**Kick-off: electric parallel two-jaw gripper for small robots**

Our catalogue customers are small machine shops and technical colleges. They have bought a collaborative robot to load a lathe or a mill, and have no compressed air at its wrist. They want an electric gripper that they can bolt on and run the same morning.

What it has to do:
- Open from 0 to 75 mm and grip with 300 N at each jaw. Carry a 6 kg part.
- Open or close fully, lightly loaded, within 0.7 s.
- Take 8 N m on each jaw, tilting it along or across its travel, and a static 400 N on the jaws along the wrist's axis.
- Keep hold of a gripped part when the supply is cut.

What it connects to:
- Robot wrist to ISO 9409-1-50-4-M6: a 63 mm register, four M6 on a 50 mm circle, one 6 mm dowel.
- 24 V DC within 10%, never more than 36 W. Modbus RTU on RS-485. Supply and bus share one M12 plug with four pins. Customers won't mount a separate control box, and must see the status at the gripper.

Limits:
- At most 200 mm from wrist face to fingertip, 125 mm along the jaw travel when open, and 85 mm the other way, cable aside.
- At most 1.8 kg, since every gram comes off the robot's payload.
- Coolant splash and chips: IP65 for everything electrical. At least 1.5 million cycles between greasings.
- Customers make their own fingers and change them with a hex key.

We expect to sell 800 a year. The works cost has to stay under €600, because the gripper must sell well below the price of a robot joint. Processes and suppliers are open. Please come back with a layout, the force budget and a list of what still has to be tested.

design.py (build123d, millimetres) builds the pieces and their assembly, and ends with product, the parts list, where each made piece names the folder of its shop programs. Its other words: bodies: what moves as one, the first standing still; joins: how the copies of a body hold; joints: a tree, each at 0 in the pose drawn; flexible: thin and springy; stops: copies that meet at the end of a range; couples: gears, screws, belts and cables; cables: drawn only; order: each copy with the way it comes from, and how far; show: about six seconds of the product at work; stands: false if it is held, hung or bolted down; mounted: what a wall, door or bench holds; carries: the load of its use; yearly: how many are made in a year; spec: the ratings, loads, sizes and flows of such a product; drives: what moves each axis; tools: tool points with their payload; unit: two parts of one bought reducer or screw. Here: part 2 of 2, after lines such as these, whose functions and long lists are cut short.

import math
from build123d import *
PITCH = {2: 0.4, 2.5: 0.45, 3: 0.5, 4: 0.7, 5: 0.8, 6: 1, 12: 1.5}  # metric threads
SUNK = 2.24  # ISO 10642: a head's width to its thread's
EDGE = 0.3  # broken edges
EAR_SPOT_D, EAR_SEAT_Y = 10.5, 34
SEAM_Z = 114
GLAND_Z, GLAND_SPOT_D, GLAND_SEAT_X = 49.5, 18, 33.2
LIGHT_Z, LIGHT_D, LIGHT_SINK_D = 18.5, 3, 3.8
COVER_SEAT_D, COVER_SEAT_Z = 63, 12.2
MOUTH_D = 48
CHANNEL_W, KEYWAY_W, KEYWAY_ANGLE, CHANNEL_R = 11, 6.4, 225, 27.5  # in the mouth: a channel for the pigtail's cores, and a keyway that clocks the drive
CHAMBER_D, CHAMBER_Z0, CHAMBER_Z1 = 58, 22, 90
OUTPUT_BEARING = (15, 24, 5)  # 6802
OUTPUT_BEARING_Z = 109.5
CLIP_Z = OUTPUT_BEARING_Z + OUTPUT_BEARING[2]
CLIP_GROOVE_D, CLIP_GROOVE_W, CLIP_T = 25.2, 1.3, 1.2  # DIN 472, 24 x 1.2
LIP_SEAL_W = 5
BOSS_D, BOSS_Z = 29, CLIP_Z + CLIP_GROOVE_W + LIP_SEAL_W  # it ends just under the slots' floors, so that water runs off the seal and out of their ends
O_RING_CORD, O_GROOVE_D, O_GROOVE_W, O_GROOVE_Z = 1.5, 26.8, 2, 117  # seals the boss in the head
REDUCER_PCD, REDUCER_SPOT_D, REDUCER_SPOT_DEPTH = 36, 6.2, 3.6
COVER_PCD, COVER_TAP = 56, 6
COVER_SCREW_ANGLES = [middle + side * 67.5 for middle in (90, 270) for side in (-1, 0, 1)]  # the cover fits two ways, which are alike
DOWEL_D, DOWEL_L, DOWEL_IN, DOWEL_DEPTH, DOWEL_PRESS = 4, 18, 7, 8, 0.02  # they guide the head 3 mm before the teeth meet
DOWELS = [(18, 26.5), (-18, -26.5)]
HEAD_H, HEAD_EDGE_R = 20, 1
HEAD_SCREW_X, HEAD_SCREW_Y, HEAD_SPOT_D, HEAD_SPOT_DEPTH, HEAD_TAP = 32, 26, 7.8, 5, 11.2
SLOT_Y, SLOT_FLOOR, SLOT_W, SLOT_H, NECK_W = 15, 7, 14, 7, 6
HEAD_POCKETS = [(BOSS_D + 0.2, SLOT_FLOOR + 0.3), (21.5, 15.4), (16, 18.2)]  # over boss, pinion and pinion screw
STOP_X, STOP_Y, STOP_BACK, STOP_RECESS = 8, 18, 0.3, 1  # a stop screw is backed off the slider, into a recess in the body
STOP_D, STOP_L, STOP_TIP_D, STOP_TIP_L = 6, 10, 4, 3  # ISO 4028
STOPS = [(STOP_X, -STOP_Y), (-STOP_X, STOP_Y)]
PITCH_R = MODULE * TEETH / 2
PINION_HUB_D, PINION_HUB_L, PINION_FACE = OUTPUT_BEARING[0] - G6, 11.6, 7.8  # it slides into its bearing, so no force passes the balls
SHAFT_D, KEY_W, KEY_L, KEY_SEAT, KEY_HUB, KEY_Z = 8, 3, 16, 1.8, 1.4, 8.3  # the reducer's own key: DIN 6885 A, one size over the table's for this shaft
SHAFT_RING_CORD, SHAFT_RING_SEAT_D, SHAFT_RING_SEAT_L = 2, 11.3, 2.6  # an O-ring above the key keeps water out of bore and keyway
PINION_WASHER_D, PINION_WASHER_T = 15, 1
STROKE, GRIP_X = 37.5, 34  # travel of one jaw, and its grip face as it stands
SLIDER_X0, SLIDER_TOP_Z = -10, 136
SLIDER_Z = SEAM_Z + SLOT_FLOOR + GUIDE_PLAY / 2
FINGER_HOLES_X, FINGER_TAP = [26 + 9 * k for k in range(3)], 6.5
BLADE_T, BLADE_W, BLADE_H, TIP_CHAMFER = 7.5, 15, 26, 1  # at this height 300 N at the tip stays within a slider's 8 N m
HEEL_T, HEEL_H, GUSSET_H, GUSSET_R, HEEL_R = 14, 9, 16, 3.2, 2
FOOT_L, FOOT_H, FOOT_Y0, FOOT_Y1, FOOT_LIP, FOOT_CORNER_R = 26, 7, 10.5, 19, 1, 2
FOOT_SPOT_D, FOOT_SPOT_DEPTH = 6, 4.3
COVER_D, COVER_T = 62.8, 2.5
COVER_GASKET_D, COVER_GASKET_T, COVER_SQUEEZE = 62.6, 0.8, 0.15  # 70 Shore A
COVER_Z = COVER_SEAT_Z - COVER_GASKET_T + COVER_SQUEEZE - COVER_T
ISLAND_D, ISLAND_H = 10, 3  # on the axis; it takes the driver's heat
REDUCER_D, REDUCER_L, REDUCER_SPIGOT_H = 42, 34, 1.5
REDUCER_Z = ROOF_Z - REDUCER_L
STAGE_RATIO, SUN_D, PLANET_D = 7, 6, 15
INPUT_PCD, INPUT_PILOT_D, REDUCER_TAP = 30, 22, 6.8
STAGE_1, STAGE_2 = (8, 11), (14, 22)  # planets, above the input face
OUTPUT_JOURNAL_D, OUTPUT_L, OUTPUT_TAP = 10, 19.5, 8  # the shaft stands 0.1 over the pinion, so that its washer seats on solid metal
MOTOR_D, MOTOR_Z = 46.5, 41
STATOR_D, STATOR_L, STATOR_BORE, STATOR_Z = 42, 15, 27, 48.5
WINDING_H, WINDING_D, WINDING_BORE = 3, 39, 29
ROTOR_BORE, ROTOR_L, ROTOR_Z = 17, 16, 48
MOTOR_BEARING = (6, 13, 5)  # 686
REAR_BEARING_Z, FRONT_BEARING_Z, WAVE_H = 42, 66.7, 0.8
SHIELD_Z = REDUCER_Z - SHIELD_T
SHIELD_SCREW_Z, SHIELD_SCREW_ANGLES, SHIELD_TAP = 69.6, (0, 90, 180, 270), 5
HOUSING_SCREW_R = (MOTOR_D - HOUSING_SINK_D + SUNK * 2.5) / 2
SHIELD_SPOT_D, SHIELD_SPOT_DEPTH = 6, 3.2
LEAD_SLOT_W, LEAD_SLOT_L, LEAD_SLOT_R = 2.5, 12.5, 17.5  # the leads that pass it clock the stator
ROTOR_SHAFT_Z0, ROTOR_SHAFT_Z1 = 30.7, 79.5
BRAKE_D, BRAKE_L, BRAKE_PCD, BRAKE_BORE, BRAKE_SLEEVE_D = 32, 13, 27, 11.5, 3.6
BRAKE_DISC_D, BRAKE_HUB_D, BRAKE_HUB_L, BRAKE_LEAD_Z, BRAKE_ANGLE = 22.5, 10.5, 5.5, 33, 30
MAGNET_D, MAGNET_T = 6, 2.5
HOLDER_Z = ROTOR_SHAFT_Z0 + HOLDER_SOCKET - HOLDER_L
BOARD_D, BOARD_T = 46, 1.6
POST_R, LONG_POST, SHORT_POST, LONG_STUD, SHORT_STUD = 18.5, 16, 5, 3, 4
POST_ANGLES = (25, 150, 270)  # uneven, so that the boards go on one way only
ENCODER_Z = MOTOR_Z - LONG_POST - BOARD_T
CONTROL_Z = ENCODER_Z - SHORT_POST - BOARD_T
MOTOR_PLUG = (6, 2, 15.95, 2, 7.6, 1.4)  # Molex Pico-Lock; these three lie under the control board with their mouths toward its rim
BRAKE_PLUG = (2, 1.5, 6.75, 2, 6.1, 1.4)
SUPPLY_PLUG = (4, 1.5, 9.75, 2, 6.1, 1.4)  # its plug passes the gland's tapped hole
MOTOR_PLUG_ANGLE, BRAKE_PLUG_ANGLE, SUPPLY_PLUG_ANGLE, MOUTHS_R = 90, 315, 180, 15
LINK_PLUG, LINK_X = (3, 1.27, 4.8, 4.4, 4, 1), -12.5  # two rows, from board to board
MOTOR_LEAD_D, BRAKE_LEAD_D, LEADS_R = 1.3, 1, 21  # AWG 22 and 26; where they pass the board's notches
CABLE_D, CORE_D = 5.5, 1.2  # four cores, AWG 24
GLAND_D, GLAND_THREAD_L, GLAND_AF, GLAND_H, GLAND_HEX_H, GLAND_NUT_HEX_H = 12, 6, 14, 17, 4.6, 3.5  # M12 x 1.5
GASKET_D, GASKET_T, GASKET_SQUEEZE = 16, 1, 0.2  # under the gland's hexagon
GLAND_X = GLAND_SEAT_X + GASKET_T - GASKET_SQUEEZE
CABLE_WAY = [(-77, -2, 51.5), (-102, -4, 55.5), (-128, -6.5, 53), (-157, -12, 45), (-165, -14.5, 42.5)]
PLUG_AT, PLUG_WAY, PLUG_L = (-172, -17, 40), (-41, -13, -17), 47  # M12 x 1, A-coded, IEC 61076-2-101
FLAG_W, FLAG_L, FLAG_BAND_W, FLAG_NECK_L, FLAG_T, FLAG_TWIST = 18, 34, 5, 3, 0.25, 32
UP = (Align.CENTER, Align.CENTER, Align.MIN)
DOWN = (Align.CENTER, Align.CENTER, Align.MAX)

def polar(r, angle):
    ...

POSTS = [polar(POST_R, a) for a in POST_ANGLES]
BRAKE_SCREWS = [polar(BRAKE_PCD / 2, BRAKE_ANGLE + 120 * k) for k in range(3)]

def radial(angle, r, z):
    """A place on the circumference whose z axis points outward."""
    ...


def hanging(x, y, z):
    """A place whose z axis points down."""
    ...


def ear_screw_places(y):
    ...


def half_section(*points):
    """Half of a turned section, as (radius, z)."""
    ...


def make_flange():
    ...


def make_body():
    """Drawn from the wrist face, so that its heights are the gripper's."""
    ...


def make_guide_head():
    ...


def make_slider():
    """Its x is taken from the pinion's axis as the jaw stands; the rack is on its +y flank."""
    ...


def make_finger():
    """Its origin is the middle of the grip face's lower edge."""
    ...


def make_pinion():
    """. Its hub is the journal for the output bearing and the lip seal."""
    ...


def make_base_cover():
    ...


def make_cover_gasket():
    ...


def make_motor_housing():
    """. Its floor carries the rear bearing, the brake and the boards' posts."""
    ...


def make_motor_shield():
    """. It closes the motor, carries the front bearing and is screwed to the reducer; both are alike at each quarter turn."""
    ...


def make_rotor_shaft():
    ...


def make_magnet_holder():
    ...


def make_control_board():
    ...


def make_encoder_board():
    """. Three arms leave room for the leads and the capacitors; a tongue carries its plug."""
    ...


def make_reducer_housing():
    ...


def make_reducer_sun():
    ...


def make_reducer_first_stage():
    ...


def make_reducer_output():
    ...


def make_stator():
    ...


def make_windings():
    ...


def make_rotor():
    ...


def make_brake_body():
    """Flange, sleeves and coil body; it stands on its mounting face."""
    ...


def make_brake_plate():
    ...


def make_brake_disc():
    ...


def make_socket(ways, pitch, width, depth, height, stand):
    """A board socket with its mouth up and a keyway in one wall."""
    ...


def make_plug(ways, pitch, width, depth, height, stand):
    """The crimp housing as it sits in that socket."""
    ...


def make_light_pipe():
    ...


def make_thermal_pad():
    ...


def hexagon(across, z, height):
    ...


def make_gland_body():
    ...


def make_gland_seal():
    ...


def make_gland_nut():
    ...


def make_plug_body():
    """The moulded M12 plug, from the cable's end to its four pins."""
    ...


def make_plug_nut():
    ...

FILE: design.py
def make_flag():
    """The warning flag, wrapped round the cable, which runs along x."""
    with BuildPart() as flag:
        with BuildSketch(Plane.XY.rotated((0, -FLAG_TWIST, 0))):
            with Locations((0, -CABLE_D / 2 - 0.05)):
                Rectangle(FLAG_BAND_W - 1, FLAG_NECK_L + 1, align=(Align.CENTER, Align.MAX))
            with Locations((FLAG_BAND_W / 2 + 2, -CABLE_D / 2 - FLAG_NECK_L)):
                RectangleRounded(FLAG_W, FLAG_L, 2, align=(Align.MAX, Align.MAX))
        extrude(amount=FLAG_T / 2, both=True)
        with BuildSketch(Plane.YZ):
            Circle(CABLE_D / 2 + FLAG_T)
            Circle(CABLE_D / 2, mode=Mode.SUBTRACT)
        extrude(amount=FLAG_BAND_W / 2, both=True)
    return flag.part


# ---------------------------------------------------------------- standard parts

CAP_HEADS = {2: (3.8, 1.5), 3: (5.5, 2.5), 4: (7, 3)}  # ISO 4762: head and key
BUTTON_HEADS = {3: (5.7, 1.65, 2), 5: (9.5, 2.75, 3)}  # ISO 7380: head, its height and key
SUNK_KEYS = {2.5: 1.5}  # ISO 10642


def screw(d, length, head, key, key_depth):
    """A socket screw from the half section of its head, which ends at its top face."""
    tip = 0.12 * d
    with BuildPart() as part:
        revolve(half_section((0, -length), (d / 2 - tip, -length), (d / 2, tip - length), *head, (0, head[-1][1])), Axis.Z)
        with BuildSketch(Plane.XY.offset(head[-1][1])):
            RegularPolygon(key / 2, 6, major_radius=False)
        extrude(amount=-key_depth, mode=Mode.SUBTRACT)
    return part.part


def make_cap_screw(d, length):
    head, key = CAP_HEADS[d]
    return screw(d, length, [(d / 2, 0), (head / 2, 0), (head / 2, 0.9 * d), (0.45 * head, d)], key, 0.55 * d)


def make_sunk_screw(d, length):
    return screw(d, length, [(d / 2, -0.62 * d), (SUNK * d / 2, 0)], SUNK_KEYS[d], 0.44 * d)


def make_button_screw(d, length):
    head, height, key = BUTTON_HEADS[d]
    with BuildPart() as part:
        add(screw(d, length, [(d / 2, 0), (head / 2, 0), (head / 2, height)], key, 0.6 * height))
        with BuildSketch(Plane.XZ):  # the dome
            with BuildLine():
                RadiusArc((0.2 * head, height), (head / 2, 0.15 * height), 0.55 * head)
                Polyline((head / 2, 0.15 * height), (head, 0), (head, height), (0.2 * head, height))
            make_face()
        revolve(axis=Axis.Z, mode=Mode.SUBTRACT)
    return part.part


def make_stop_screw():
    """A set screw with a dog point; its origin is its socket's end."""
    r, shoulder = STOP_D / 2, STOP_TIP_L - STOP_L
    with BuildPart() as part:
        add(screw(STOP_D, -shoulder, [(r, -0.2 * r), (0.8 * r, 0)], 3, 3.5))
        with Locations((0, 0, shoulder)):
            Cylinder(STOP_TIP_D / 2, STOP_TIP_L, align=DOWN)
    return part.part


def make_ring(bore, outside, height):
    with BuildPart() as ring:
        Cylinder(outside / 2, height, align=UP)
        if bore:
            Hole(bore / 2)
    return ring.part


def make_inner_ring(bore, outside, width):
    with BuildPart() as ring:
        add(make_ring(bore, bore + 0.32 * (outside - bore), width))
        with Locations((0, 0, width / 2)):
            Torus((bore + outside) / 4, 0.15 * (outside - bore) + 0.01, mode=Mode.SUBTRACT)  # raceway
    return ring.part


def make_outer_ring(bore, outside, width):
    """With its balls and seals."""
    inner, land = (bore + 0.32 * (outside - bore)) / 2 + 0.03, (outside - 0.28 * (outside - bore)) / 2
    with BuildPart() as ring:
        revolve(half_section((inner, EDGE), (land, EDGE), (land, 0), (outside / 2, 0), (outside / 2, width), (land, width), (land, width - EDGE), (inner, width - EDGE)), Axis.Z)
        with Locations((0, 0, width / 2)):
            Torus((bore + outside) / 4, 0.15 * (outside - bore))
    return ring.part


def make_lip_seal():
    r, room, w = OUTPUT_BEARING[0] / 2, (OUTPUT_BEARING[1] - OUTPUT_BEARING[0]) / 2, LIP_SEAL_W
    case = [(0.93, 0), (1, 0.1), (1, 0.9), (0.93, 1), (0.76, 1), (0.72, 0.95), (0.72, 0.28)]
    lip = [(0.3, 0.28), (0.25, 0.42), (0.36, 0.6), (0.36, 0.88), (0.3, 0.95), (0.23, 0.95), (0, 0.65), (0.2, 0.28), (0.22, 0)]
    with BuildPart() as seal:
        revolve(half_section(*[(r + a * room, b * w) for a, b in case], *[(r + a * w, b * w) for a, b in lip]), Axis.Z)
    return seal.part


def make_circlip():
    r, width, lug, gap = CLIP_GROOVE_D / 2, 2.6, 4.4, 5.2
    with BuildPart() as ring:
        with BuildSketch():
            Circle(r)
            with Locations((0, -0.2 * width)):
                Circle(r - 0.8 * width, mode=Mode.SUBTRACT)
            with Locations((0, -r)):
                Rectangle(gap + 2 * lug, 2 * lug)
                Rectangle(gap, 3 * lug, mode=Mode.SUBTRACT)
            Circle(r, mode=Mode.INTERSECT)
            with Locations((0, 0.75 * lug - r)), GridLocations(gap + lug, 0, 2, 1):
                Circle(0.75, mode=Mode.SUBTRACT)  # for the pliers
        extrude(amount=CLIP_T)
    return ring.part


def make_wave_washer():
    bore, outside, sheet = 10, 12.6, 0.15
    wave = (WAVE_H - sheet) / 2
    rims = [Edge.make_spline([(*polar(d / 2, a), wave + wave * math.cos(math.radians(3 * a))) for a in range(0, 360, 10)], periodic=True) for d in (bore, outside)]
    with BuildPart() as washer:
        extrude(Face.make_surface_from_curves(*rims), amount=sheet, dir=(0, 0, 1))
    return washer.part


def make_o_ring(shaft_d, bore_d, cord):
    """Midway between the two faces that squeeze it."""
    with BuildPart() as ring:
        Torus((shaft_d + bore_d) / 4, cord / 2)
    return ring.part


def make_key():
    with BuildPart() as key:
        with BuildSketch():
            SlotOverall(KEY_L, KEY_W)
        extrude(amount=KEY_W)
    return key.part


def make_dowel():
    with BuildPart() as dowel:
        Cylinder(DOWEL_D / 2, DOWEL_L, align=UP)
        chamfer(dowel.edges().filter_by(GeomType.CIRCLE), EDGE)
    return dowel.part


def make_standoff(length, stud, depth):
    with BuildPart() as standoff:
        add(hexagon(4, 0, length), rotation=(0, 0, 30))
        Cylinder(1, stud, align=DOWN)
        with Locations((0, 0, length)):
            Hole(1, depth)
    return standoff.part


# ---------------------------------------------------------------- places and leads

BOTH_SIDES = [Rot(0, 0, 0), Rot(0, 0, 180)]
GLAND_PLACE = radial(180, GLAND_X, GLAND_Z)
PLUG_PLACE = Plane(PLUG_AT, z_dir=PLUG_WAY).location
FLAG_WAY = Vector(CABLE_WAY[-2]) - Vector(CABLE_WAY[-1])
FLAG_PLACE = Plane((Vector(CABLE_WAY[-2]) + Vector(CABLE_WAY[-1])) / 2, x_dir=FLAG_WAY, z_dir=FLAG_WAY.cross(Vector(0, 1, 0))).location
LINK_PLACE = Pos(LINK_X, 0, CONTROL_Z + BOARD_T) * Rot(0, 0, 90)
DIAGONALS = [Rot(0, 0, 45 + 90 * k) for k in range(4)]
DEGREES_PER_MM = math.degrees(1 / PITCH_R)
OPEN, SHUT = GRIP_X - STROKE, GRIP_X  # a jaw's travel from where it stands


def socket_place(plug, angle):
    """Under the control board, its mouth toward the rim."""
    _, _, _, depth, height, _ = plug
    return Rot(0, 0, angle) * Plane((MOUTHS_R - height, 0, CONTROL_Z - depth / 2), x_dir=(0, 1, 0), z_dir=(1, 0, 0)).location


def terminals(plug):
    """Where each lead enters a plug: outward, across and up."""
    ways, pitch, _, depth, _, stand = plug
    return [(MOUTHS_R + stand, (k - (ways - 1) / 2) * pitch, CONTROL_Z - depth / 2) for k in range(ways)]


def lead(d, colour, angle, *points):
    """Through (place, direction) pairs, which are turned by angle about the gripper's axis."""
    return {"d": d, "finish": colour, "through": [["frame", *[list(Vector(v).rotate(Axis.Z, angle)) for v in point]] for point in points]}


def leads():
    down, inward, outward = (0, 0, -1), (-1, 0, 0), (1, 0, 0)
    way = [(-GLAND_X, 0, GLAND_Z), (-GLAND_X - GLAND_H - 1, 0, GLAND_Z), *CABLE_WAY, PLUG_AT]
    ways = [inward, inward, *[tuple(Vector(b) - Vector(a)) for a, b in zip(way[1:4], way[3:])], tuple(-FLAG_WAY), tuple(-FLAG_WAY), PLUG_WAY]
    cables = [lead(CABLE_D, "black rubber", 0, *zip(way, ways))]
    bend, bow = 4.2, 4  # the leads' bend radius, and how far their slack bows out
    wall_r, channel_r, bow_z = MOTOR_D / 2 + CORE_D, (MOUTH_D / 2 + CHANNEL_R) / 2, (MOTOR_Z + CHAMBER_Z0) / 2
    for (x, y, z), colour in zip(terminals(SUPPLY_PLUG), ("black", "white", "blue", "brown")):
        packed = y * CORE_D / SUPPLY_PLUG[1]
        cables.append(lead(CORE_D, colour + " plastic", SUPPLY_PLUG_ANGLE, ((GLAND_X, packed, GLAND_Z), inward), ((wall_r + bend, packed, GLAND_Z), inward),
                           ((wall_r, packed, GLAND_Z - bend), down), ((wall_r, y, MOTOR_Z), down), ((wall_r - 1.5 * bow, y, bow_z), down),
                           ((channel_r, y, z + bend - 0.5), down), ((channel_r - bend, y, z - 0.5), inward), ((x, y, z), inward)))
    into_plug = lambda x, y, z: [((LEADS_R, y, z + bend), down), ((LEADS_R - bend, y, z), inward), ((x, y, z), inward)]
    for (x, y, z), colour in zip(terminals(MOTOR_PLUG), ("yellow", "yellow", "green", "green", "blue", "blue")):
        cables.append(lead(MOTOR_LEAD_D, colour + " plastic", MOTOR_PLUG_ANGLE, ((LEAD_SLOT_R, y, STATOR_Z - WINDING_H), down), ((LEAD_SLOT_R, y, MOTOR_Z), down),
                           (((LEAD_SLOT_R + LEADS_R) / 2, y - bow, bow_z), down), *into_plug(x, y, z)))
    for (x, y, z), colour in zip(terminals(BRAKE_PLUG), ("red", "black")):
        cables.append(lead(BRAKE_LEAD_D, colour + " plastic", BRAKE_PLUG_ANGLE, ((BRAKE_D / 2, y, BRAKE_LEAD_Z), outward),
                           ((LEADS_R, y + bow / 2, BRAKE_LEAD_Z - bend - 1), down), *into_plug(x, y, z)))
    return cables


def copies(name, count):
    return [f"{name}-{k + 1}" for k in range(count)]


def thread(male, d, start, end):
    return {"male": male, "d": d, "pitch": PITCH[d], "from": list(start), "to": list(end)}


if __name__ == "__main__":
    slider, finger, dowel = make_slider(), make_finger(), make_dowel()
    ear_screw, head_screw, stop_screw, finger_screw = make_button_screw(5, 8), make_cap_screw(4, 25), make_stop_screw(), make_cap_screw(3, 8)
    reducer_screw, sealing_washer, cover_screw = make_cap_screw(3, 10), make_ring(3.2, 5.8, 0.5), make_sunk_screw(2.5, 8)
    housing_screw, brake_screw, board_screw = make_sunk_screw(2.5, 6), make_cap_screw(2, 16), make_cap_screw(2, 4)
    long_post, short_post = make_standoff(LONG_POST, LONG_STUD, 5), make_standoff(SHORT_POST, SHORT_STUD, 3.5)
    motor_inner, motor_outer = make_inner_ring(*MOTOR_BEARING), make_outer_ring(*MOTOR_BEARING)
    finger_seat = SLIDER_TOP_Z + FOOT_H - FOOT_SPOT_DEPTH
    pinion_top, shaft_top = OUTPUT_BEARING_Z + PINION_HUB_L + PINION_FACE, OUTPUT_BEARING_Z + OUTPUT_L
    assembly = Compound(children=[
        Location() * make_body(),  # Body-1
        Location() * make_flange(),  # Flange-1
        *[place * ear_screw for place in ear_screw_places(EAR_SEAT_Y)],  # Ear screw
        Pos(0, 0, SEAM_Z) * make_guide_head(),  # Guide head-1
        *[Pos(x * HEAD_SCREW_X, y * HEAD_SCREW_Y, SEAM_Z + HEAD_H - HEAD_SPOT_DEPTH) * head_screw for x in (-1, 1) for y in (-1, 1)],  # Head screw
        *[Pos(x, y, SEAM_Z - DOWEL_IN) * dowel for x, y in DOWELS],  # Dowel
        *[hanging(x, y, SEAM_Z - STOP_BACK) * stop_screw for x, y in STOPS],  # Stop screw
        *[side * Pos(0, -SLOT_Y, SLIDER_Z) * slider for side in BOTH_SIDES],  # Slider
        *[side * Pos(GRIP_X, 0, SLIDER_TOP_Z) * finger for side in BOTH_SIDES],  # Finger
        *[side * Pos(FINGER_HOLES_X[-1], -SLOT_Y, finger_seat) * finger_screw for side in BOTH_SIDES],  # Outer finger screw
        *[side * Pos(x, -SLOT_Y, finger_seat) * finger_screw for side in BOTH_SIDES for x in FINGER_HOLES_X[:-1]],  # Inner finger screw
        Pos(0, 0, OUTPUT_BEARING_Z) * make_pinion(),  # Pinion-1
        radial(0, SHAFT_D / 2 - KEY_SEAT, OUTPUT_BEARING_Z + KEY_Z) * make_key(),  # Key-1
        Pos(0, 0, pinion_top - SHAFT_RING_SEAT_L / 2) * make_o_ring(SHAFT_D, SHAFT_RING_SEAT_D, SHAFT_RING_CORD),  # Shaft O-ring-1
        Pos(0, 0, shaft_top) * make_ring(3.2, PINION_WASHER_D, PINION_WASHER_T),  # Pinion washer-1
        Pos(0, 0, shaft_top + PINION_WASHER_T) * make_button_screw(3, 8),  # Pinion screw-1
        Pos(0, 0, OUTPUT_BEARING_Z) * make_inner_ring(*OUTPUT_BEARING),  # Output bearing inner ring-1
        Pos(0, 0, OUTPUT_BEARING_Z) * make_outer_ring(*OUTPUT_BEARING),  # Output bearing outer ring-1
        Pos(0, 0, CLIP_Z) * make_circlip(),  # Circlip-1
        Pos(0, 0, BOSS_Z - LIP_SEAL_W) * make_lip_seal(),  # Lip seal-1
        Pos(0, 0, O_GROOVE_Z + O_GROOVE_W / 2) * make_o_ring(O_GROOVE_D, HEAD_POCKETS[0][0], O_RING_CORD),  # Boss O-ring-1
        Pos(0, 0, REDUCER_Z) * make_reducer_housing(),  # Reducer housing-1
        Pos(0, 0, REDUCER_Z) * make_reducer_output(),  # Reducer output-1
        Pos(0, 0, REDUCER_Z) * make_reducer_first_stage(),  # Reducer first stage-1
        Pos(0, 0, REDUCER_Z) * make_reducer_sun(),  # Reducer sun-1
        *[turn * Pos(REDUCER_PCD / 2, 0, SEAM_Z - REDUCER_SPOT_DEPTH) * sealing_washer for turn in DIAGONALS],  # Sealing washer
        *[turn * Pos(REDUCER_PCD / 2, 0, SEAM_Z - REDUCER_SPOT_DEPTH + 0.5) * reducer_screw for turn in DIAGONALS],  # Reducer screw
        Pos(0, 0, SHIELD_Z) * make_motor_shield(),  # Motor shield-1
        *[turn * hanging(INPUT_PCD / 2, 0, SHIELD_Z + SHIELD_SPOT_DEPTH) * finger_screw for turn in DIAGONALS],  # Shield screw
        Pos(0, 0, MOTOR_Z) * make_motor_housing(),  # Motor housing-1
        *[radial(a, HOUSING_SCREW_R, SHIELD_SCREW_Z) * housing_screw for a in SHIELD_SCREW_ANGLES],  # Housing screw
        Pos(0, 0, STATOR_Z) * make_stator(),  # Stator-1
        Pos(0, 0, STATOR_Z) * make_windings(),  # Windings-1
        Pos(0, 0, ROTOR_Z) * make_rotor(),  # Rotor-1
        Pos(0, 0, ROTOR_SHAFT_Z0) * make_rotor_shaft(),  # Rotor shaft-1
        *[Pos(0, 0, z) * motor_inner for z in (REAR_BEARING_Z, FRONT_BEARING_Z)],  # Motor bearing inner ring
        *[Pos(0, 0, z) * motor_outer for z in (REAR_BEARING_Z, FRONT_BEARING_Z)],  # Motor bearing outer ring
        Pos(0, 0, FRONT_BEARING_Z + MOTOR_BEARING[2]) * make_wave_washer(),  # Wave washer-1
        hanging(0, 0, MOTOR_Z) * make_brake_body(),  # Brake body-1
        hanging(0, 0, MOTOR_Z) * make_brake_plate(),  # Brake plate-1
        hanging(0, 0, MOTOR_Z) * make_brake_disc(),  # Brake disc-1
        *[hanging(x, y, MOTOR_Z - BRAKE_L) * brake_screw for x, y in BRAKE_SCREWS],  # Brake screw
        Pos(0, 0, HOLDER_Z) * make_magnet_holder(),  # Magnet holder-1
        Pos(0, 0, HOLDER_Z) * make_ring(0, MAGNET_D, MAGNET_T),  # Encoder magnet-1
        *[Rot(0, 0, a) * hanging(POST_R, 0, MOTOR_Z) * long_post for a in POST_ANGLES],  # Long standoff
        Pos(0, 0, ENCODER_Z) * make_encoder_board(),  # Encoder board-1
        *[Rot(0, 0, a) * hanging(POST_R, 0, ENCODER_Z) * short_post for a in POST_ANGLES],  # Short standoff
        Pos(0, 0, CONTROL_Z) * make_control_board(),  # Control board-1
        *[hanging(x, y, CONTROL_Z) * board_screw for x, y in POSTS],  # Board screw
        socket_place(MOTOR_PLUG, MOTOR_PLUG_ANGLE) * make_socket(*MOTOR_PLUG),  # Motor socket-1
        socket_place(MOTOR_PLUG, MOTOR_PLUG_ANGLE) * make_plug(*MOTOR_PLUG),  # Motor plug-1
        socket_place(BRAKE_PLUG, BRAKE_PLUG_ANGLE) * make_socket(*BRAKE_PLUG),  # Brake socket-1
        socket_place(BRAKE_PLUG, BRAKE_PLUG_ANGLE) * make_plug(*BRAKE_PLUG),  # Brake plug-1
        LINK_PLACE * make_socket(*LINK_PLUG),  # Encoder socket-1
        LINK_PLACE * make_plug(*LINK_PLUG),  # Encoder plug-1
        socket_place(SUPPLY_PLUG, SUPPLY_PLUG_ANGLE) * make_socket(*SUPPLY_PLUG),  # Supply socket-1
        socket_place(SUPPLY_PLUG, SUPPLY_PLUG_ANGLE) * make_plug(*SUPPLY_PLUG),  # Supply plug-1
        Pos(0, 0, COVER_Z + COVER_T + ISLAND_H) * make_thermal_pad(),  # Thermal pad-1
        Pos(0, 0, COVER_Z) * make_base_cover(),  # Base cover-1
        Pos(0, 0, COVER_SEAT_Z - COVER_GASKET_T) * make_cover_gasket(),  # Cover gasket-1
        *[hanging(*polar(COVER_PCD / 2, a), COVER_Z) * cover_screw for a in COVER_SCREW_ANGLES],  # Cover screw
        radial(0, MOUTH_D / 2 + 0.3, LIGHT_Z) * make_light_pipe(),  # Light pipe-1
        radial(180, GLAND_SEAT_X, GLAND_Z) * make_ring(GLAND_D, GASKET_D, GASKET_T),  # Gland gasket-1
        GLAND_PLACE * make_gland_body(),  # Gland body-1
        GLAND_PLACE * make_gland_seal(),  # Gland seal-1
        GLAND_PLACE * make_gland_nut(),  # Gland nut-1
        PLUG_PLACE * make_plug_body(),  # Plug body-1
        PLUG_PLACE * make_plug_nut(),  # Plug nut-1
        FLAG_PLACE * make_flag(),  # Warning flag-1
    ])

ALUMINIUM = "aluminium 6061-T6"
REDUCER = "planetary reducer 42 mm, two stages, 49 to 1, case-hardened gears, 10 N m, 20 N m peak, keyed 8 mm shaft"
MOTOR = "frameless torque motor 42 x 15, bore 17, 24 V, 0.22 N m, 0.058 N m/A rms, 0.27 ohm a phase, two leads a phase"
BRAKE = "spring-applied brake 0.2 N m, 24 V 3 W, shuts in 10 ms with a Zener diode, bore 6, 32 x 13, flange"
GLAND = "short brass cable gland M12 x 1.5, 14 across flats, 17 high, cable 3 to 6.5 mm, IP68"
PIGTAIL = "moulded cable plug M12 A, 4 pins, straight, 60 V, 4 A, on 5.5 mm PUR cable"
ABOVE, BELOW = [0, 0, 1], [0, 0, -1]

product = {
    "name": "Electric parallel two-jaw gripper, 75 mm, 300 N",
    "yearly": 800,
    "pieces": {
        "Body": {"folder": "body", "material": ALUMINIUM, "finish": "#585654 anodised aluminium"},
        "Flange": {"folder": "flange", "material": ALUMINIUM, "finish": "#1c1c1f anodised aluminium"},
        "Guide head": {"folder": "guide_head", "material": ALUMINIUM, "finish": "#1c1c1f anodised aluminium"},
        "Slider": {"folder": "slider", "material": "alloy steel 42CrMo4", "finish": "blackened steel"},
        "Finger": {"folder": "finger", "material": ALUMINIUM, "finish": "#2c2b2d anodised aluminium"},
        "Pinion": {"folder": "pinion", "material": "stainless steel 420", "finish": "stainless steel"},
        "Base cover": {"folder": "base_cover", "material": ALUMINIUM, "finish": "#1c1c1f anodised aluminium"},
        "Cover gasket": {"folder": "cover_gasket", "material": "rubber NBR", "finish": "black rubber"},
        "Motor housing": {"folder": "motor_housing", "material": ALUMINIUM, "finish": "aluminium"},
        "Motor shield": {"folder": "motor_shield", "material": ALUMINIUM, "finish": "aluminium"},
        "Rotor shaft": {"folder": "rotor_shaft", "material": "stainless steel 303", "finish": "stainless steel"},
        "Magnet holder": {"folder": "magnet_holder", "material": "brass C360", "finish": "brass"},
        "Control board": {"folder": "control_board", "material": "FR4", "finish": "green"},
        "Encoder board": {"folder": "encoder_board", "material": "FR4", "finish": "green"},
        "Reducer housing": {"bought": REDUCER, "material": "steel ring, aluminium flanges", "finish": "steel", "grams": 112, "threads": [
            *[thread(False, 3, (*polar(REDUCER_PCD / 2, a), REDUCER_L), (*polar(REDUCER_PCD / 2, a), REDUCER_L - REDUCER_TAP)) for a in range(45, 360, 90)],
            *[thread(False, 3, (*polar(INPUT_PCD / 2, a), 0), (*polar(INPUT_PCD / 2, a), REDUCER_TAP)) for a in range(45, 360, 90)]]},
        "Reducer output": {"bought": REDUCER, "material": "hardened steel", "finish": "steel", "grams": 59, "threads": [
            thread(False, 3, (0, 0, OUTPUT_BEARING_Z + OUTPUT_L - REDUCER_Z), (0, 0, OUTPUT_BEARING_Z + OUTPUT_L - OUTPUT_TAP - REDUCER_Z))]},
        "Reducer first stage": {"bought": REDUCER, "material": "hardened steel", "finish": "steel", "grams": 29},
        "Reducer sun": {"bought": REDUCER, "material": "hardened steel", "finish": "steel", "grams": 4},
        "Stator": {"bought": MOTOR, "material": "laminated silicon steel", "finish": "steel", "grams": 70},
        "Windings": {"bought": MOTOR, "material": "copper, potted", "finish": "copper", "grams": 32},
        "Rotor": {"bought": MOTOR, "material": "steel ring with neodymium magnets", "finish": "nickel", "grams": 35},

        "Brake body": {"bought": BRAKE, "material": "mild steel S235", "finish": "zinc steel", "grams": 46},
        "Brake plate": {"bought": BRAKE, "material": "mild steel S235", "finish": "nitrided grey steel", "grams": 8},
        "Brake disc": {"bought": BRAKE, "material": "steel hub, disc with linings", "finish": "black linings", "grams": 4},
        "Encoder magnet": {"bought": "MAGNET 6x2.5"},  # magnetised across its diameter
        "Output bearing inner ring": {"bought": "BEARING 6802"},
        "Output bearing outer ring": {"bought": "BEARING 6802"},
        "Motor bearing inner ring": {"bought": "BEARING 686"},
        "Motor bearing outer ring": {"bought": "BEARING 686"},
        "Wave washer": {"bought": "wave spring washer for bearing 686, 12.6 x 10 x 0.15, 1.2 high when free, 10 N at 0.8", "material": "spring steel", "finish": "bright steel", "grams": 0.05, "flexible": True},
        "Circlip": {"bought": "bore circlip DIN 472 24 x 1.2, groove 25.2 x 1.3", "material": "spring steel", "finish": "blackened spring steel", "grams": 1.4, "flexible": True},
        "Lip seal": {"bought": "rotary shaft seal 15 x 24 x 5, type A, nbr, stainless spring", "material": "rubber NBR", "finish": "black rubber", "grams": 2.5},
        "Boss O-ring": {"bought": "ORING 26x1.5", "material": "rubber NBR"},
        "Shaft O-ring": {"bought": "ORING 8x2", "material": "rubber NBR"},
        "Gland gasket": {"bought": "flat gasket for cable gland M12, 12 x 16 x 1, nbr", "material": "rubber NBR", "finish": "black rubber", "grams": 0.1},
        "Key": {"bought": "parallel key DIN6885 A 3 x 3 x 16, steel C45", "material": "steel C45", "finish": "bright steel", "grams": 1.1},
        "Dowel": {"bought": "hardened dowel pin 4 m6 x 18, steel, ISO 8734", "material": "hardened steel, 60 HRC", "finish": "ground steel", "grams": 1.8},
        "Pinion washer": {"bought": "large or penny washer M3, 15 x 1, stainless", "material": "stainless steel 304", "finish": "stainless steel", "grams": 1.3},
        "Sealing washer": {"bought": "flat sealing ring 3.2 x 5.8 x 0.5, copper, for M3", "material": "copper", "finish": "copper", "grams": 0.1},
        # Every screw, standoff and the gland is set with medium threadlocker. Stainless screws are A4-80.
        "Ear screw": {"bought": "ISO7380 M5x8", "finish": "stainless steel"},
        "Head screw": {"bought": "ISO4762 M4x25", "finish": "stainless steel"},
        "Stop screw": {"bought": "dog-point set screw ISO 4028 M6 x 10, 45H", "material": "hardened steel, 45 HRC", "finish": "blackened steel", "grams": 1.4,
                       "threads": [thread(True, STOP_D, (0, 0, 0), (0, 0, STOP_TIP_L - STOP_L))]},
        "Outer finger screw": {"bought": "ISO4762 M3x8", "finish": "stainless steel"},
        "Inner finger screw": {"bought": "ISO4762 M3x8", "finish": "blackened steel"},  # class 12.9; the rated 300 N needs all three holes filled
        "Pinion screw": {"bought": "ISO7380 M3x8", "finish": "stainless steel"},
        "Reducer screw": {"bought": "ISO4762 M3x10", "finish": "stainless steel"},
        "Shield screw": {"bought": "ISO4762 M3x8"},
        "Housing screw": {"bought": "ISO10642 M2.5x6"},
        "Brake screw": {"bought": "ISO4762 M2x16"},
        "Board screw": {"bought": "ISO4762 M2x4"},
        "Cover screw": {"bought": "ISO10642 M2.5x8", "finish": "stainless steel"},  # tightened crosswise to 0.25 N m, which sets the gasket's squeeze
        "Long standoff": {"bought": "male-female hexagon standoff M2 x 16 + 3, 4 across flats, brass", "material": "brass", "finish": "brass", "grams": 1.8,
                          "threads": [thread(True, 2, (0, 0, 0), (0, 0, -LONG_STUD)), thread(False, 2, (0, 0, LONG_POST), (0, 0, LONG_POST - 5))]},
        "Short standoff": {"bought": "male-female hexagon standoff M2 x 5 + 4, 4 across flats, brass", "material": "brass", "finish": "brass", "grams": 0.6,
                           "threads": [thread(True, 2, (0, 0, 0), (0, 0, -SHORT_STUD)), thread(False, 2, (0, 0, SHORT_POST), (0, 0, SHORT_POST - 3.5))]},
        **{f"{name} {half}": {"bought": series, "material": "PA6", "finish": "white plastic", "grams": 0.3} for half in ("socket", "plug") for name, series in (
            ("Motor", "locking board connector pair Molex Pico-Lock 2.0, 6 ways, 4.5 A a way on AWG 22"), ("Brake", "locking board connector pair Molex Pico-Lock 1.5, 2 ways, 3 A"),
            ("Encoder", "keyed board-to-board connector pair 1.27 mm, 2 x 3 ways, 5 mm mated, 1 A"), ("Supply", "locking board connector pair Molex Pico-Lock 1.5, 4 ways, 3 A"))},
        "Thermal pad": {"bought": "self-adhesive thermal gap pad 10 x 10 x 3, 3 W/mK", "material": "silicone", "finish": "light blue rubber", "grams": 0.8},
        "Light pipe": {"bought": "light pipe 3 x 12.5", "material": "PC", "finish": "clear", "grams": 0.1},
        "Gland body": {"bought": GLAND, "material": "brass", "finish": "nickel-plated", "grams": 8.7, "threads": [thread(True, 12, (0, 0, 0), (0, 0, -GLAND_THREAD_L))]},
        "Gland seal": {"bought": GLAND, "material": "rubber", "finish": "black", "grams": 0.4},
        "Gland nut": {"bought": GLAND, "material": "brass", "finish": "nickel-plated", "grams": 5.7},
        "Plug body": {"bought": PIGTAIL, "material": "PA6", "finish": "black plastic", "grams": 7},
        "Plug nut": {"bought": PIGTAIL, "material": "brass", "finish": "nickel-plated", "grams": 6},
        "Warning flag": {"bought": "self-adhesive cable flag label 18 x 34", "material": "PET", "finish": "yellow plastic", "grams": 0.2, "flexible": True},
    },
    "bodies": {
        "frame": ["Body-1"],
        "pinion": ["Pinion-1", "Key-1", "Pinion washer-1", "Pinion screw-1", "Output bearing inner ring-1", "Reducer output-1"],
        "first stage": ["Reducer first stage-1"],
        "rotor": ["Rotor shaft-1", "Rotor-1", *copies("Motor bearing inner ring", 2), "Brake disc-1", "Magnet holder-1", "Encoder magnet-1", "Reducer sun-1"],
        "right jaw": ["Slider-1", "Finger-1", "Outer finger screw-1", "Inner finger screw-1", "Inner finger screw-2"],
        "left jaw": ["Slider-2", "Finger-2", "Outer finger screw-2", "Inner finger screw-3", "Inner finger screw-4"],
    },
    "joins": [
        ["Stator-1", "Motor housing-1", "glue"], ["Rotor-1", "Rotor shaft-1", "glue"],
        ["Magnet holder-1", "Rotor shaft-1", "glue"], ["Encoder magnet-1", "Magnet holder-1", "glue"],
        *[[ring, "Rotor shaft-1", "press"] for ring in copies("Motor bearing inner ring", 2)],
        ["Motor bearing outer ring-1", "Motor housing-1", "glue"],
        ["Lip seal-1", "Body-1", "press"],
        *[[pin, "Body-1", "press"] for pin in copies("Dowel", 2)],
        ["Light pipe-1", "Body-1", "glue"], ["Thermal pad-1", "Base cover-1", "glue"],
        *[[f"{name} socket-1", "Control board-1", "solder"] for name in ("Motor", "Brake", "Encoder", "Supply")],
        ["Encoder plug-1", "Encoder board-1", "solder"],
    ],
    "joints": [
        {"name": "grip", "type": "hinge", "on": "frame", "moves": "pinion", "at": [0, 0, SEAM_Z], "axis": BELOW, "range": [OPEN * DEGREES_PER_MM, SHUT * DEGREES_PER_MM]},
        {"name": "right jaw", "type": "slide", "on": "frame", "moves": "right jaw", "at": [STOP_X, -SLOT_Y, SLIDER_Z + SLOT_H / 2], "axis": [-1, 0, 0], "range": [OPEN, SHUT]},
        {"name": "left jaw", "type": "slide", "on": "frame", "moves": "left jaw", "at": [-STOP_X, SLOT_Y, SLIDER_Z + SLOT_H / 2], "axis": [1, 0, 0], "range": [OPEN, SHUT]},
        {"name": "first stage", "type": "hinge", "on": "frame", "moves": "first stage", "at": [0, 0, REDUCER_Z + STAGE_2[0]], "axis": BELOW},
        {"name": "rotor", "type": "hinge", "on": "frame", "moves": "rotor", "at": [0, 0, STATOR_Z], "axis": BELOW},
    ],
    "couples": [
        {"follows": "right jaw", "drive": "grip", "ratio": 1 / DEGREES_PER_MM, "between": ["Slider-1", "Pinion-1"]},
        {"follows": "left jaw", "drive": "grip", "ratio": 1 / DEGREES_PER_MM, "between": ["Slider-2", "Pinion-1"]},
        {"follows": "first stage", "drive": "grip", "ratio": STAGE_RATIO, "between": ["Reducer first stage-1", "Reducer output-1"], "unit": True},
        {"follows": "rotor", "drive": "first stage", "ratio": STAGE_RATIO, "between": ["Reducer sun-1", "Reducer first stage-1"], "unit": True},
    ],
    "stops": [{"joint": jaw, "at": end, "between": pair} for k, jaw in ((1, "right jaw"), (2, "left jaw"))
              for end, pair in ((OPEN, [f"Slider-{k}", f"Stop screw-{k}"]), (SHUT, [f"Finger-{k}", f"Finger-{3 - k}"]))],
    # Force: 300 N at each jaw takes 7.9 N m at the pinion with a friction of 0.15 in the guides,
    #   and 8.7 at 0.2. The guides are greased again every 2 million cycles. The controller limits the motor to 0.25 N m, which is 9.8 at the pinion.
    # Speed: 3,750 rpm is 72 mm/s at each jaw, a full stroke in 0.55 s with ramps of 30 ms. The motor then makes 18.6 V between lines, of 21 V at the lowest supply.
    #   The rotor (5.8e-6 kg m2) holds 0.45 J, so the end of a ramp takes 30 W for it, 0.5 J in all, and 6 W for friction, brake and logic. Full force comes only at rest.
    # Contact: a current limit doesn't stop the rotor's inertia. A grip therefore runs fast to a set width and closes the rest at a speed that goes with the set force,
    #   20 mm/s for 300 N, which strikes a rigid part with 230 N; homing runs at 10 mm/s. A crash at full speed gives 17 N m, within the reducer's peak.
    # Holding: the brake shuts 0.3 s after the force is reached, and the motor is switched off. The jaws drive it back with 0.08 N m, against the brake's 0.2.
    "drives": [{"joint": "grip", "by": ["Stator-1", "Rotor-1"], "rated": 8.6, "peak": 9.8, "speed": 460, "brake": True}],
    "tools": [{"on": "Finger-1", "at": [GRIP_X, 0, SLIDER_TOP_Z + (GUSSET_H + BLADE_H) / 2], "payload_kg": 6}],  # in shaped fingers only; these flat ones carry 1.5 kg
    # Supply rails
    #   24 V, 0.55 A rated, 1.5 A peak: from the robot through the M12 plug, the pigtail's brown and blue cores, the supply socket, a fuse, a surge diode and a reverse diode.
    #     Three hybrid capacitors of 100 uF, each for 2 A of ripple, bear the bridge's 2.1 A. Above 28 V a switch puts 28 ohms across the rail, which take the braking energy.
    #   3.3 V, 0.15 A: from the control board's step-down converter, for the microcontroller, the RS-485 transceiver, the encoder and the status light.
    # Loads and inputs
    #   Motor, at rest up to 6.1 A DC in one phase: 8 A bridge with current sensing, motor socket and six leads through the housing's floor, two a phase at 3.05 A each.
    #   Brake, 0.125 A: low-side switch with a 24 V Zener diode across the coil, brake socket, two leads.
    #   Encoder, 14 bits: SPI input of the microcontroller, through the plug between the two boards.
    #   Modbus RTU: white and black cores to the transceiver, against the supply's 0 V.
    #   There is no stop button on the gripper: the robot's stop cuts the 24 V. The controller senses that ahead of the reverse diode, drops the brake and shorts the motor;
    #     the capacitors keep it alive for 0.1 s. A held part is on the brake already. If the motor was still pressing, it holds for 2 ms on the capacitors,
    #     then creeps back 0.15 rad of the 1 rad of wind-up until the brake has shut, so that 85% of the force stays.
    "cables": leads(),
    "order": [
        {"put": ["Body-1"]},
        {"group": "gearhead", "steps": [
            {"put": ["Reducer housing-1", "Reducer output-1", "Reducer first stage-1", "Reducer sun-1"]},
            {"put": ["Key-1"], "from": [1, 0, 0], "travel": 10},
            {"put": ["Motor shield-1"], "from": BELOW, "travel": 10},
            {"put": copies("Shield screw", 4), "from": BELOW, "travel": 15},
            {"put": ["Wave washer-1"], "from": BELOW, "travel": 12}]},
        {"group": "rotor", "steps": [
            {"put": ["Rotor shaft-1"]},
            {"put": ["Rotor-1"], "from": BELOW, "travel": 35},
            {"put": ["Motor bearing inner ring-1", "Motor bearing outer ring-1"], "from": BELOW, "travel": 20},
            {"put": ["Motor bearing inner ring-2", "Motor bearing outer ring-2"], "from": ABOVE, "travel": 16}]},
        {"group": "encoder", "steps": [
            {"put": ["Encoder board-1"]},
            {"put": ["Encoder plug-1"], "from": BELOW, "travel": 8}]},
        {"group": "controller", "steps": [
            {"put": ["Control board-1"]},
            {"put": ["Encoder socket-1"], "from": ABOVE, "travel": 12},
            {"put": ["Motor socket-1", "Brake socket-1", "Supply socket-1"], "from": BELOW, "travel": 12}]},
        {"group": "magnet", "steps": [
            {"put": ["Magnet holder-1"]},
            {"put": ["Encoder magnet-1"], "from": BELOW, "travel": 6}]},
        {"group": "drive", "steps": [
            {"put": ["Motor housing-1"]},
            {"put": ["Stator-1", "Windings-1"], "from": ABOVE, "travel": 30},
            {"put": ["@rotor"], "from": ABOVE, "travel": 45},
            {"put": ["@gearhead"], "from": ABOVE, "travel": 20},
            *[{"put": [name], "from": [*polar(1, a), 0], "travel": 10} for name, a in zip(copies("Housing screw", 4), SHIELD_SCREW_ANGLES)],
            {"put": copies("Long standoff", 3), "from": BELOW, "travel": 16},
            {"put": ["Brake body-1", "Brake plate-1", "Brake disc-1"], "from": BELOW, "travel": 22},
            {"put": copies("Brake screw", 3), "from": BELOW, "travel": 24},
            {"put": ["@magnet"], "from": BELOW, "travel": 14},
            {"put": ["@encoder"], "from": BELOW, "travel": 10},
            {"put": copies("Short standoff", 3), "from": BELOW, "travel": 10},
            {"put": ["@controller"], "from": BELOW, "travel": 15},
            {"put": copies("Board screw", 3), "from": BELOW, "travel": 10},
            {"put": ["Motor plug-1"], "from": [*polar(1, MOTOR_PLUG_ANGLE), 0], "travel": 16},
            {"put": ["Brake plug-1"], "from": [*polar(1, BRAKE_PLUG_ANGLE), 0], "travel": 16}]},
        # The pigtail comes tested, with gland, gasket and supply plug on it. That plug is passed through the tapped hole into the empty body and out of its base,
        # and the cores lie in the mouth's channel while the drive goes in or out.
        {"put": ["Gland gasket-1"], "from": [-1, 0, 0], "travel": 20},
        {"put": ["Gland body-1", "Gland seal-1", "Gland nut-1"], "from": [-1, 0, 0], "travel": 28},
        {"put": ["Plug body-1", "Plug nut-1"], "from": [-1, 0, 0], "travel": 20},
        {"put": ["Warning flag-1"], "from": [0, -1, 0], "travel": 20},
        {"put": ["@drive"], "from": BELOW, "travel": 125},
        {"put": copies("Sealing washer", 4), "from": ABOVE, "travel": 22},
        {"put": copies("Reducer screw", 4), "from": ABOVE, "travel": 30},
        {"put": ["Output bearing inner ring-1", "Output bearing outer ring-1"], "from": ABOVE, "travel": 24},
        {"put": ["Circlip-1"], "from": ABOVE, "travel": 18},
        {"put": ["Lip seal-1"], "from": ABOVE, "travel": 16},  # packed with waterproof grease
        {"put": ["Pinion-1"], "from": ABOVE, "travel": 24},
        {"put": ["Shaft O-ring-1"], "from": ABOVE, "travel": 6},
        {"put": ["Pinion washer-1"], "from": ABOVE, "travel": 6},
        {"put": ["Pinion screw-1"], "from": ABOVE, "travel": 12},
        {"put": ["Boss O-ring-1"], "from": ABOVE, "travel": 18},
        {"put": copies("Dowel", 2), "from": ABOVE, "travel": 16},
        {"put": ["Supply plug-1"], "path": [[-6, 0, 0], [0, 0, -20]]},
        {"put": ["Light pipe-1"], "from": [1, 0, 0], "travel": 30},
        {"group": "cover", "steps": [
            {"put": ["Base cover-1"]},
            {"put": ["Thermal pad-1"], "from": ABOVE, "travel": 6}]},
        {"put": ["Cover gasket-1"], "from": BELOW, "travel": 15},
        {"put": ["@cover"], "from": BELOW, "travel": 15},
        {"put": copies("Cover screw", 6), "from": BELOW, "travel": 15},
        {"group": "head", "steps": [
            {"put": ["Guide head-1"]},
            {"put": ["Slider-1"], "from": [1, 0, 0], "travel": 65},
            {"put": ["Slider-2"], "from": [-1, 0, 0], "travel": 65},
            {"put": copies("Stop screw", 2), "from": BELOW, "travel": 12}]},
        # Both sliders are held out against their stop screws, which times the racks. The controller lifts the brake, so that the chamfered teeth turn the pinion into mesh.
        {"put": ["@head"], "from": ABOVE, "travel": 22},
        {"put": copies("Head screw", 4), "from": ABOVE, "travel": 34},
        {"put": copies("Finger", 2), "from": ABOVE, "travel": 10},
        {"put": copies("Inner finger screw", 4) + copies("Outer finger screw", 2), "from": ABOVE, "travel": 50},
        {"put": ["Flange-1"], "from": BELOW, "travel": 20},
        {"put": copies("Ear screw", 4)[:2], "from": [0, 1, 0], "travel": 15},
        {"put": copies("Ear screw", 4)[2:], "from": [0, -1, 0], "travel": 15},
    ],
    "show": [
        {"move": {"grip": OPEN * DEGREES_PER_MM}, "seconds": 0.5},
        {"move": {"grip": SHUT * DEGREES_PER_MM}, "seconds": 1.5},
        {"move": {"grip": OPEN * DEGREES_PER_MM}, "seconds": 1.5},
        {"move": {"grip": (SHUT - 15) * DEGREES_PER_MM}, "seconds": 1},
        {"move": {"grip": (SHUT - 15) * DEGREES_PER_MM}, "seconds": 0.6},
        {"move": {"grip": 0}, "seconds": 0.9},
    ],
    "carries": [{"on": ["Finger-1", "Finger-2"], "newtons": 400}],
    "stands": False,
    "mounted": ["Flange-1"],
    "spec": {
        "grams": 1500, "volts": 24, "watts": 36, "ip": 65,
        "mates": [["Flange-1", "PCD 50"]],
        "work": [{"drive": "grip", "by": "motor", "out": jaw, "travel": STROKE, "newtons": 300, "rated": 8600} for jaw in ("right jaw", "left jaw")],
        # The grip at the blade's tip, and a push across the slots: each is 7.8 N m, of a slider's rated 8
        "loads": [{"on": f"Finger-{k}", "newtons": 300, "way": way, "at": [side * GRIP_X, 0, SLIDER_TOP_Z + BLADE_H]}
                  for k, side in ((1, 1), (2, -1)) for way in ([side, 0, 0], [0, side, 0])],
    },
}
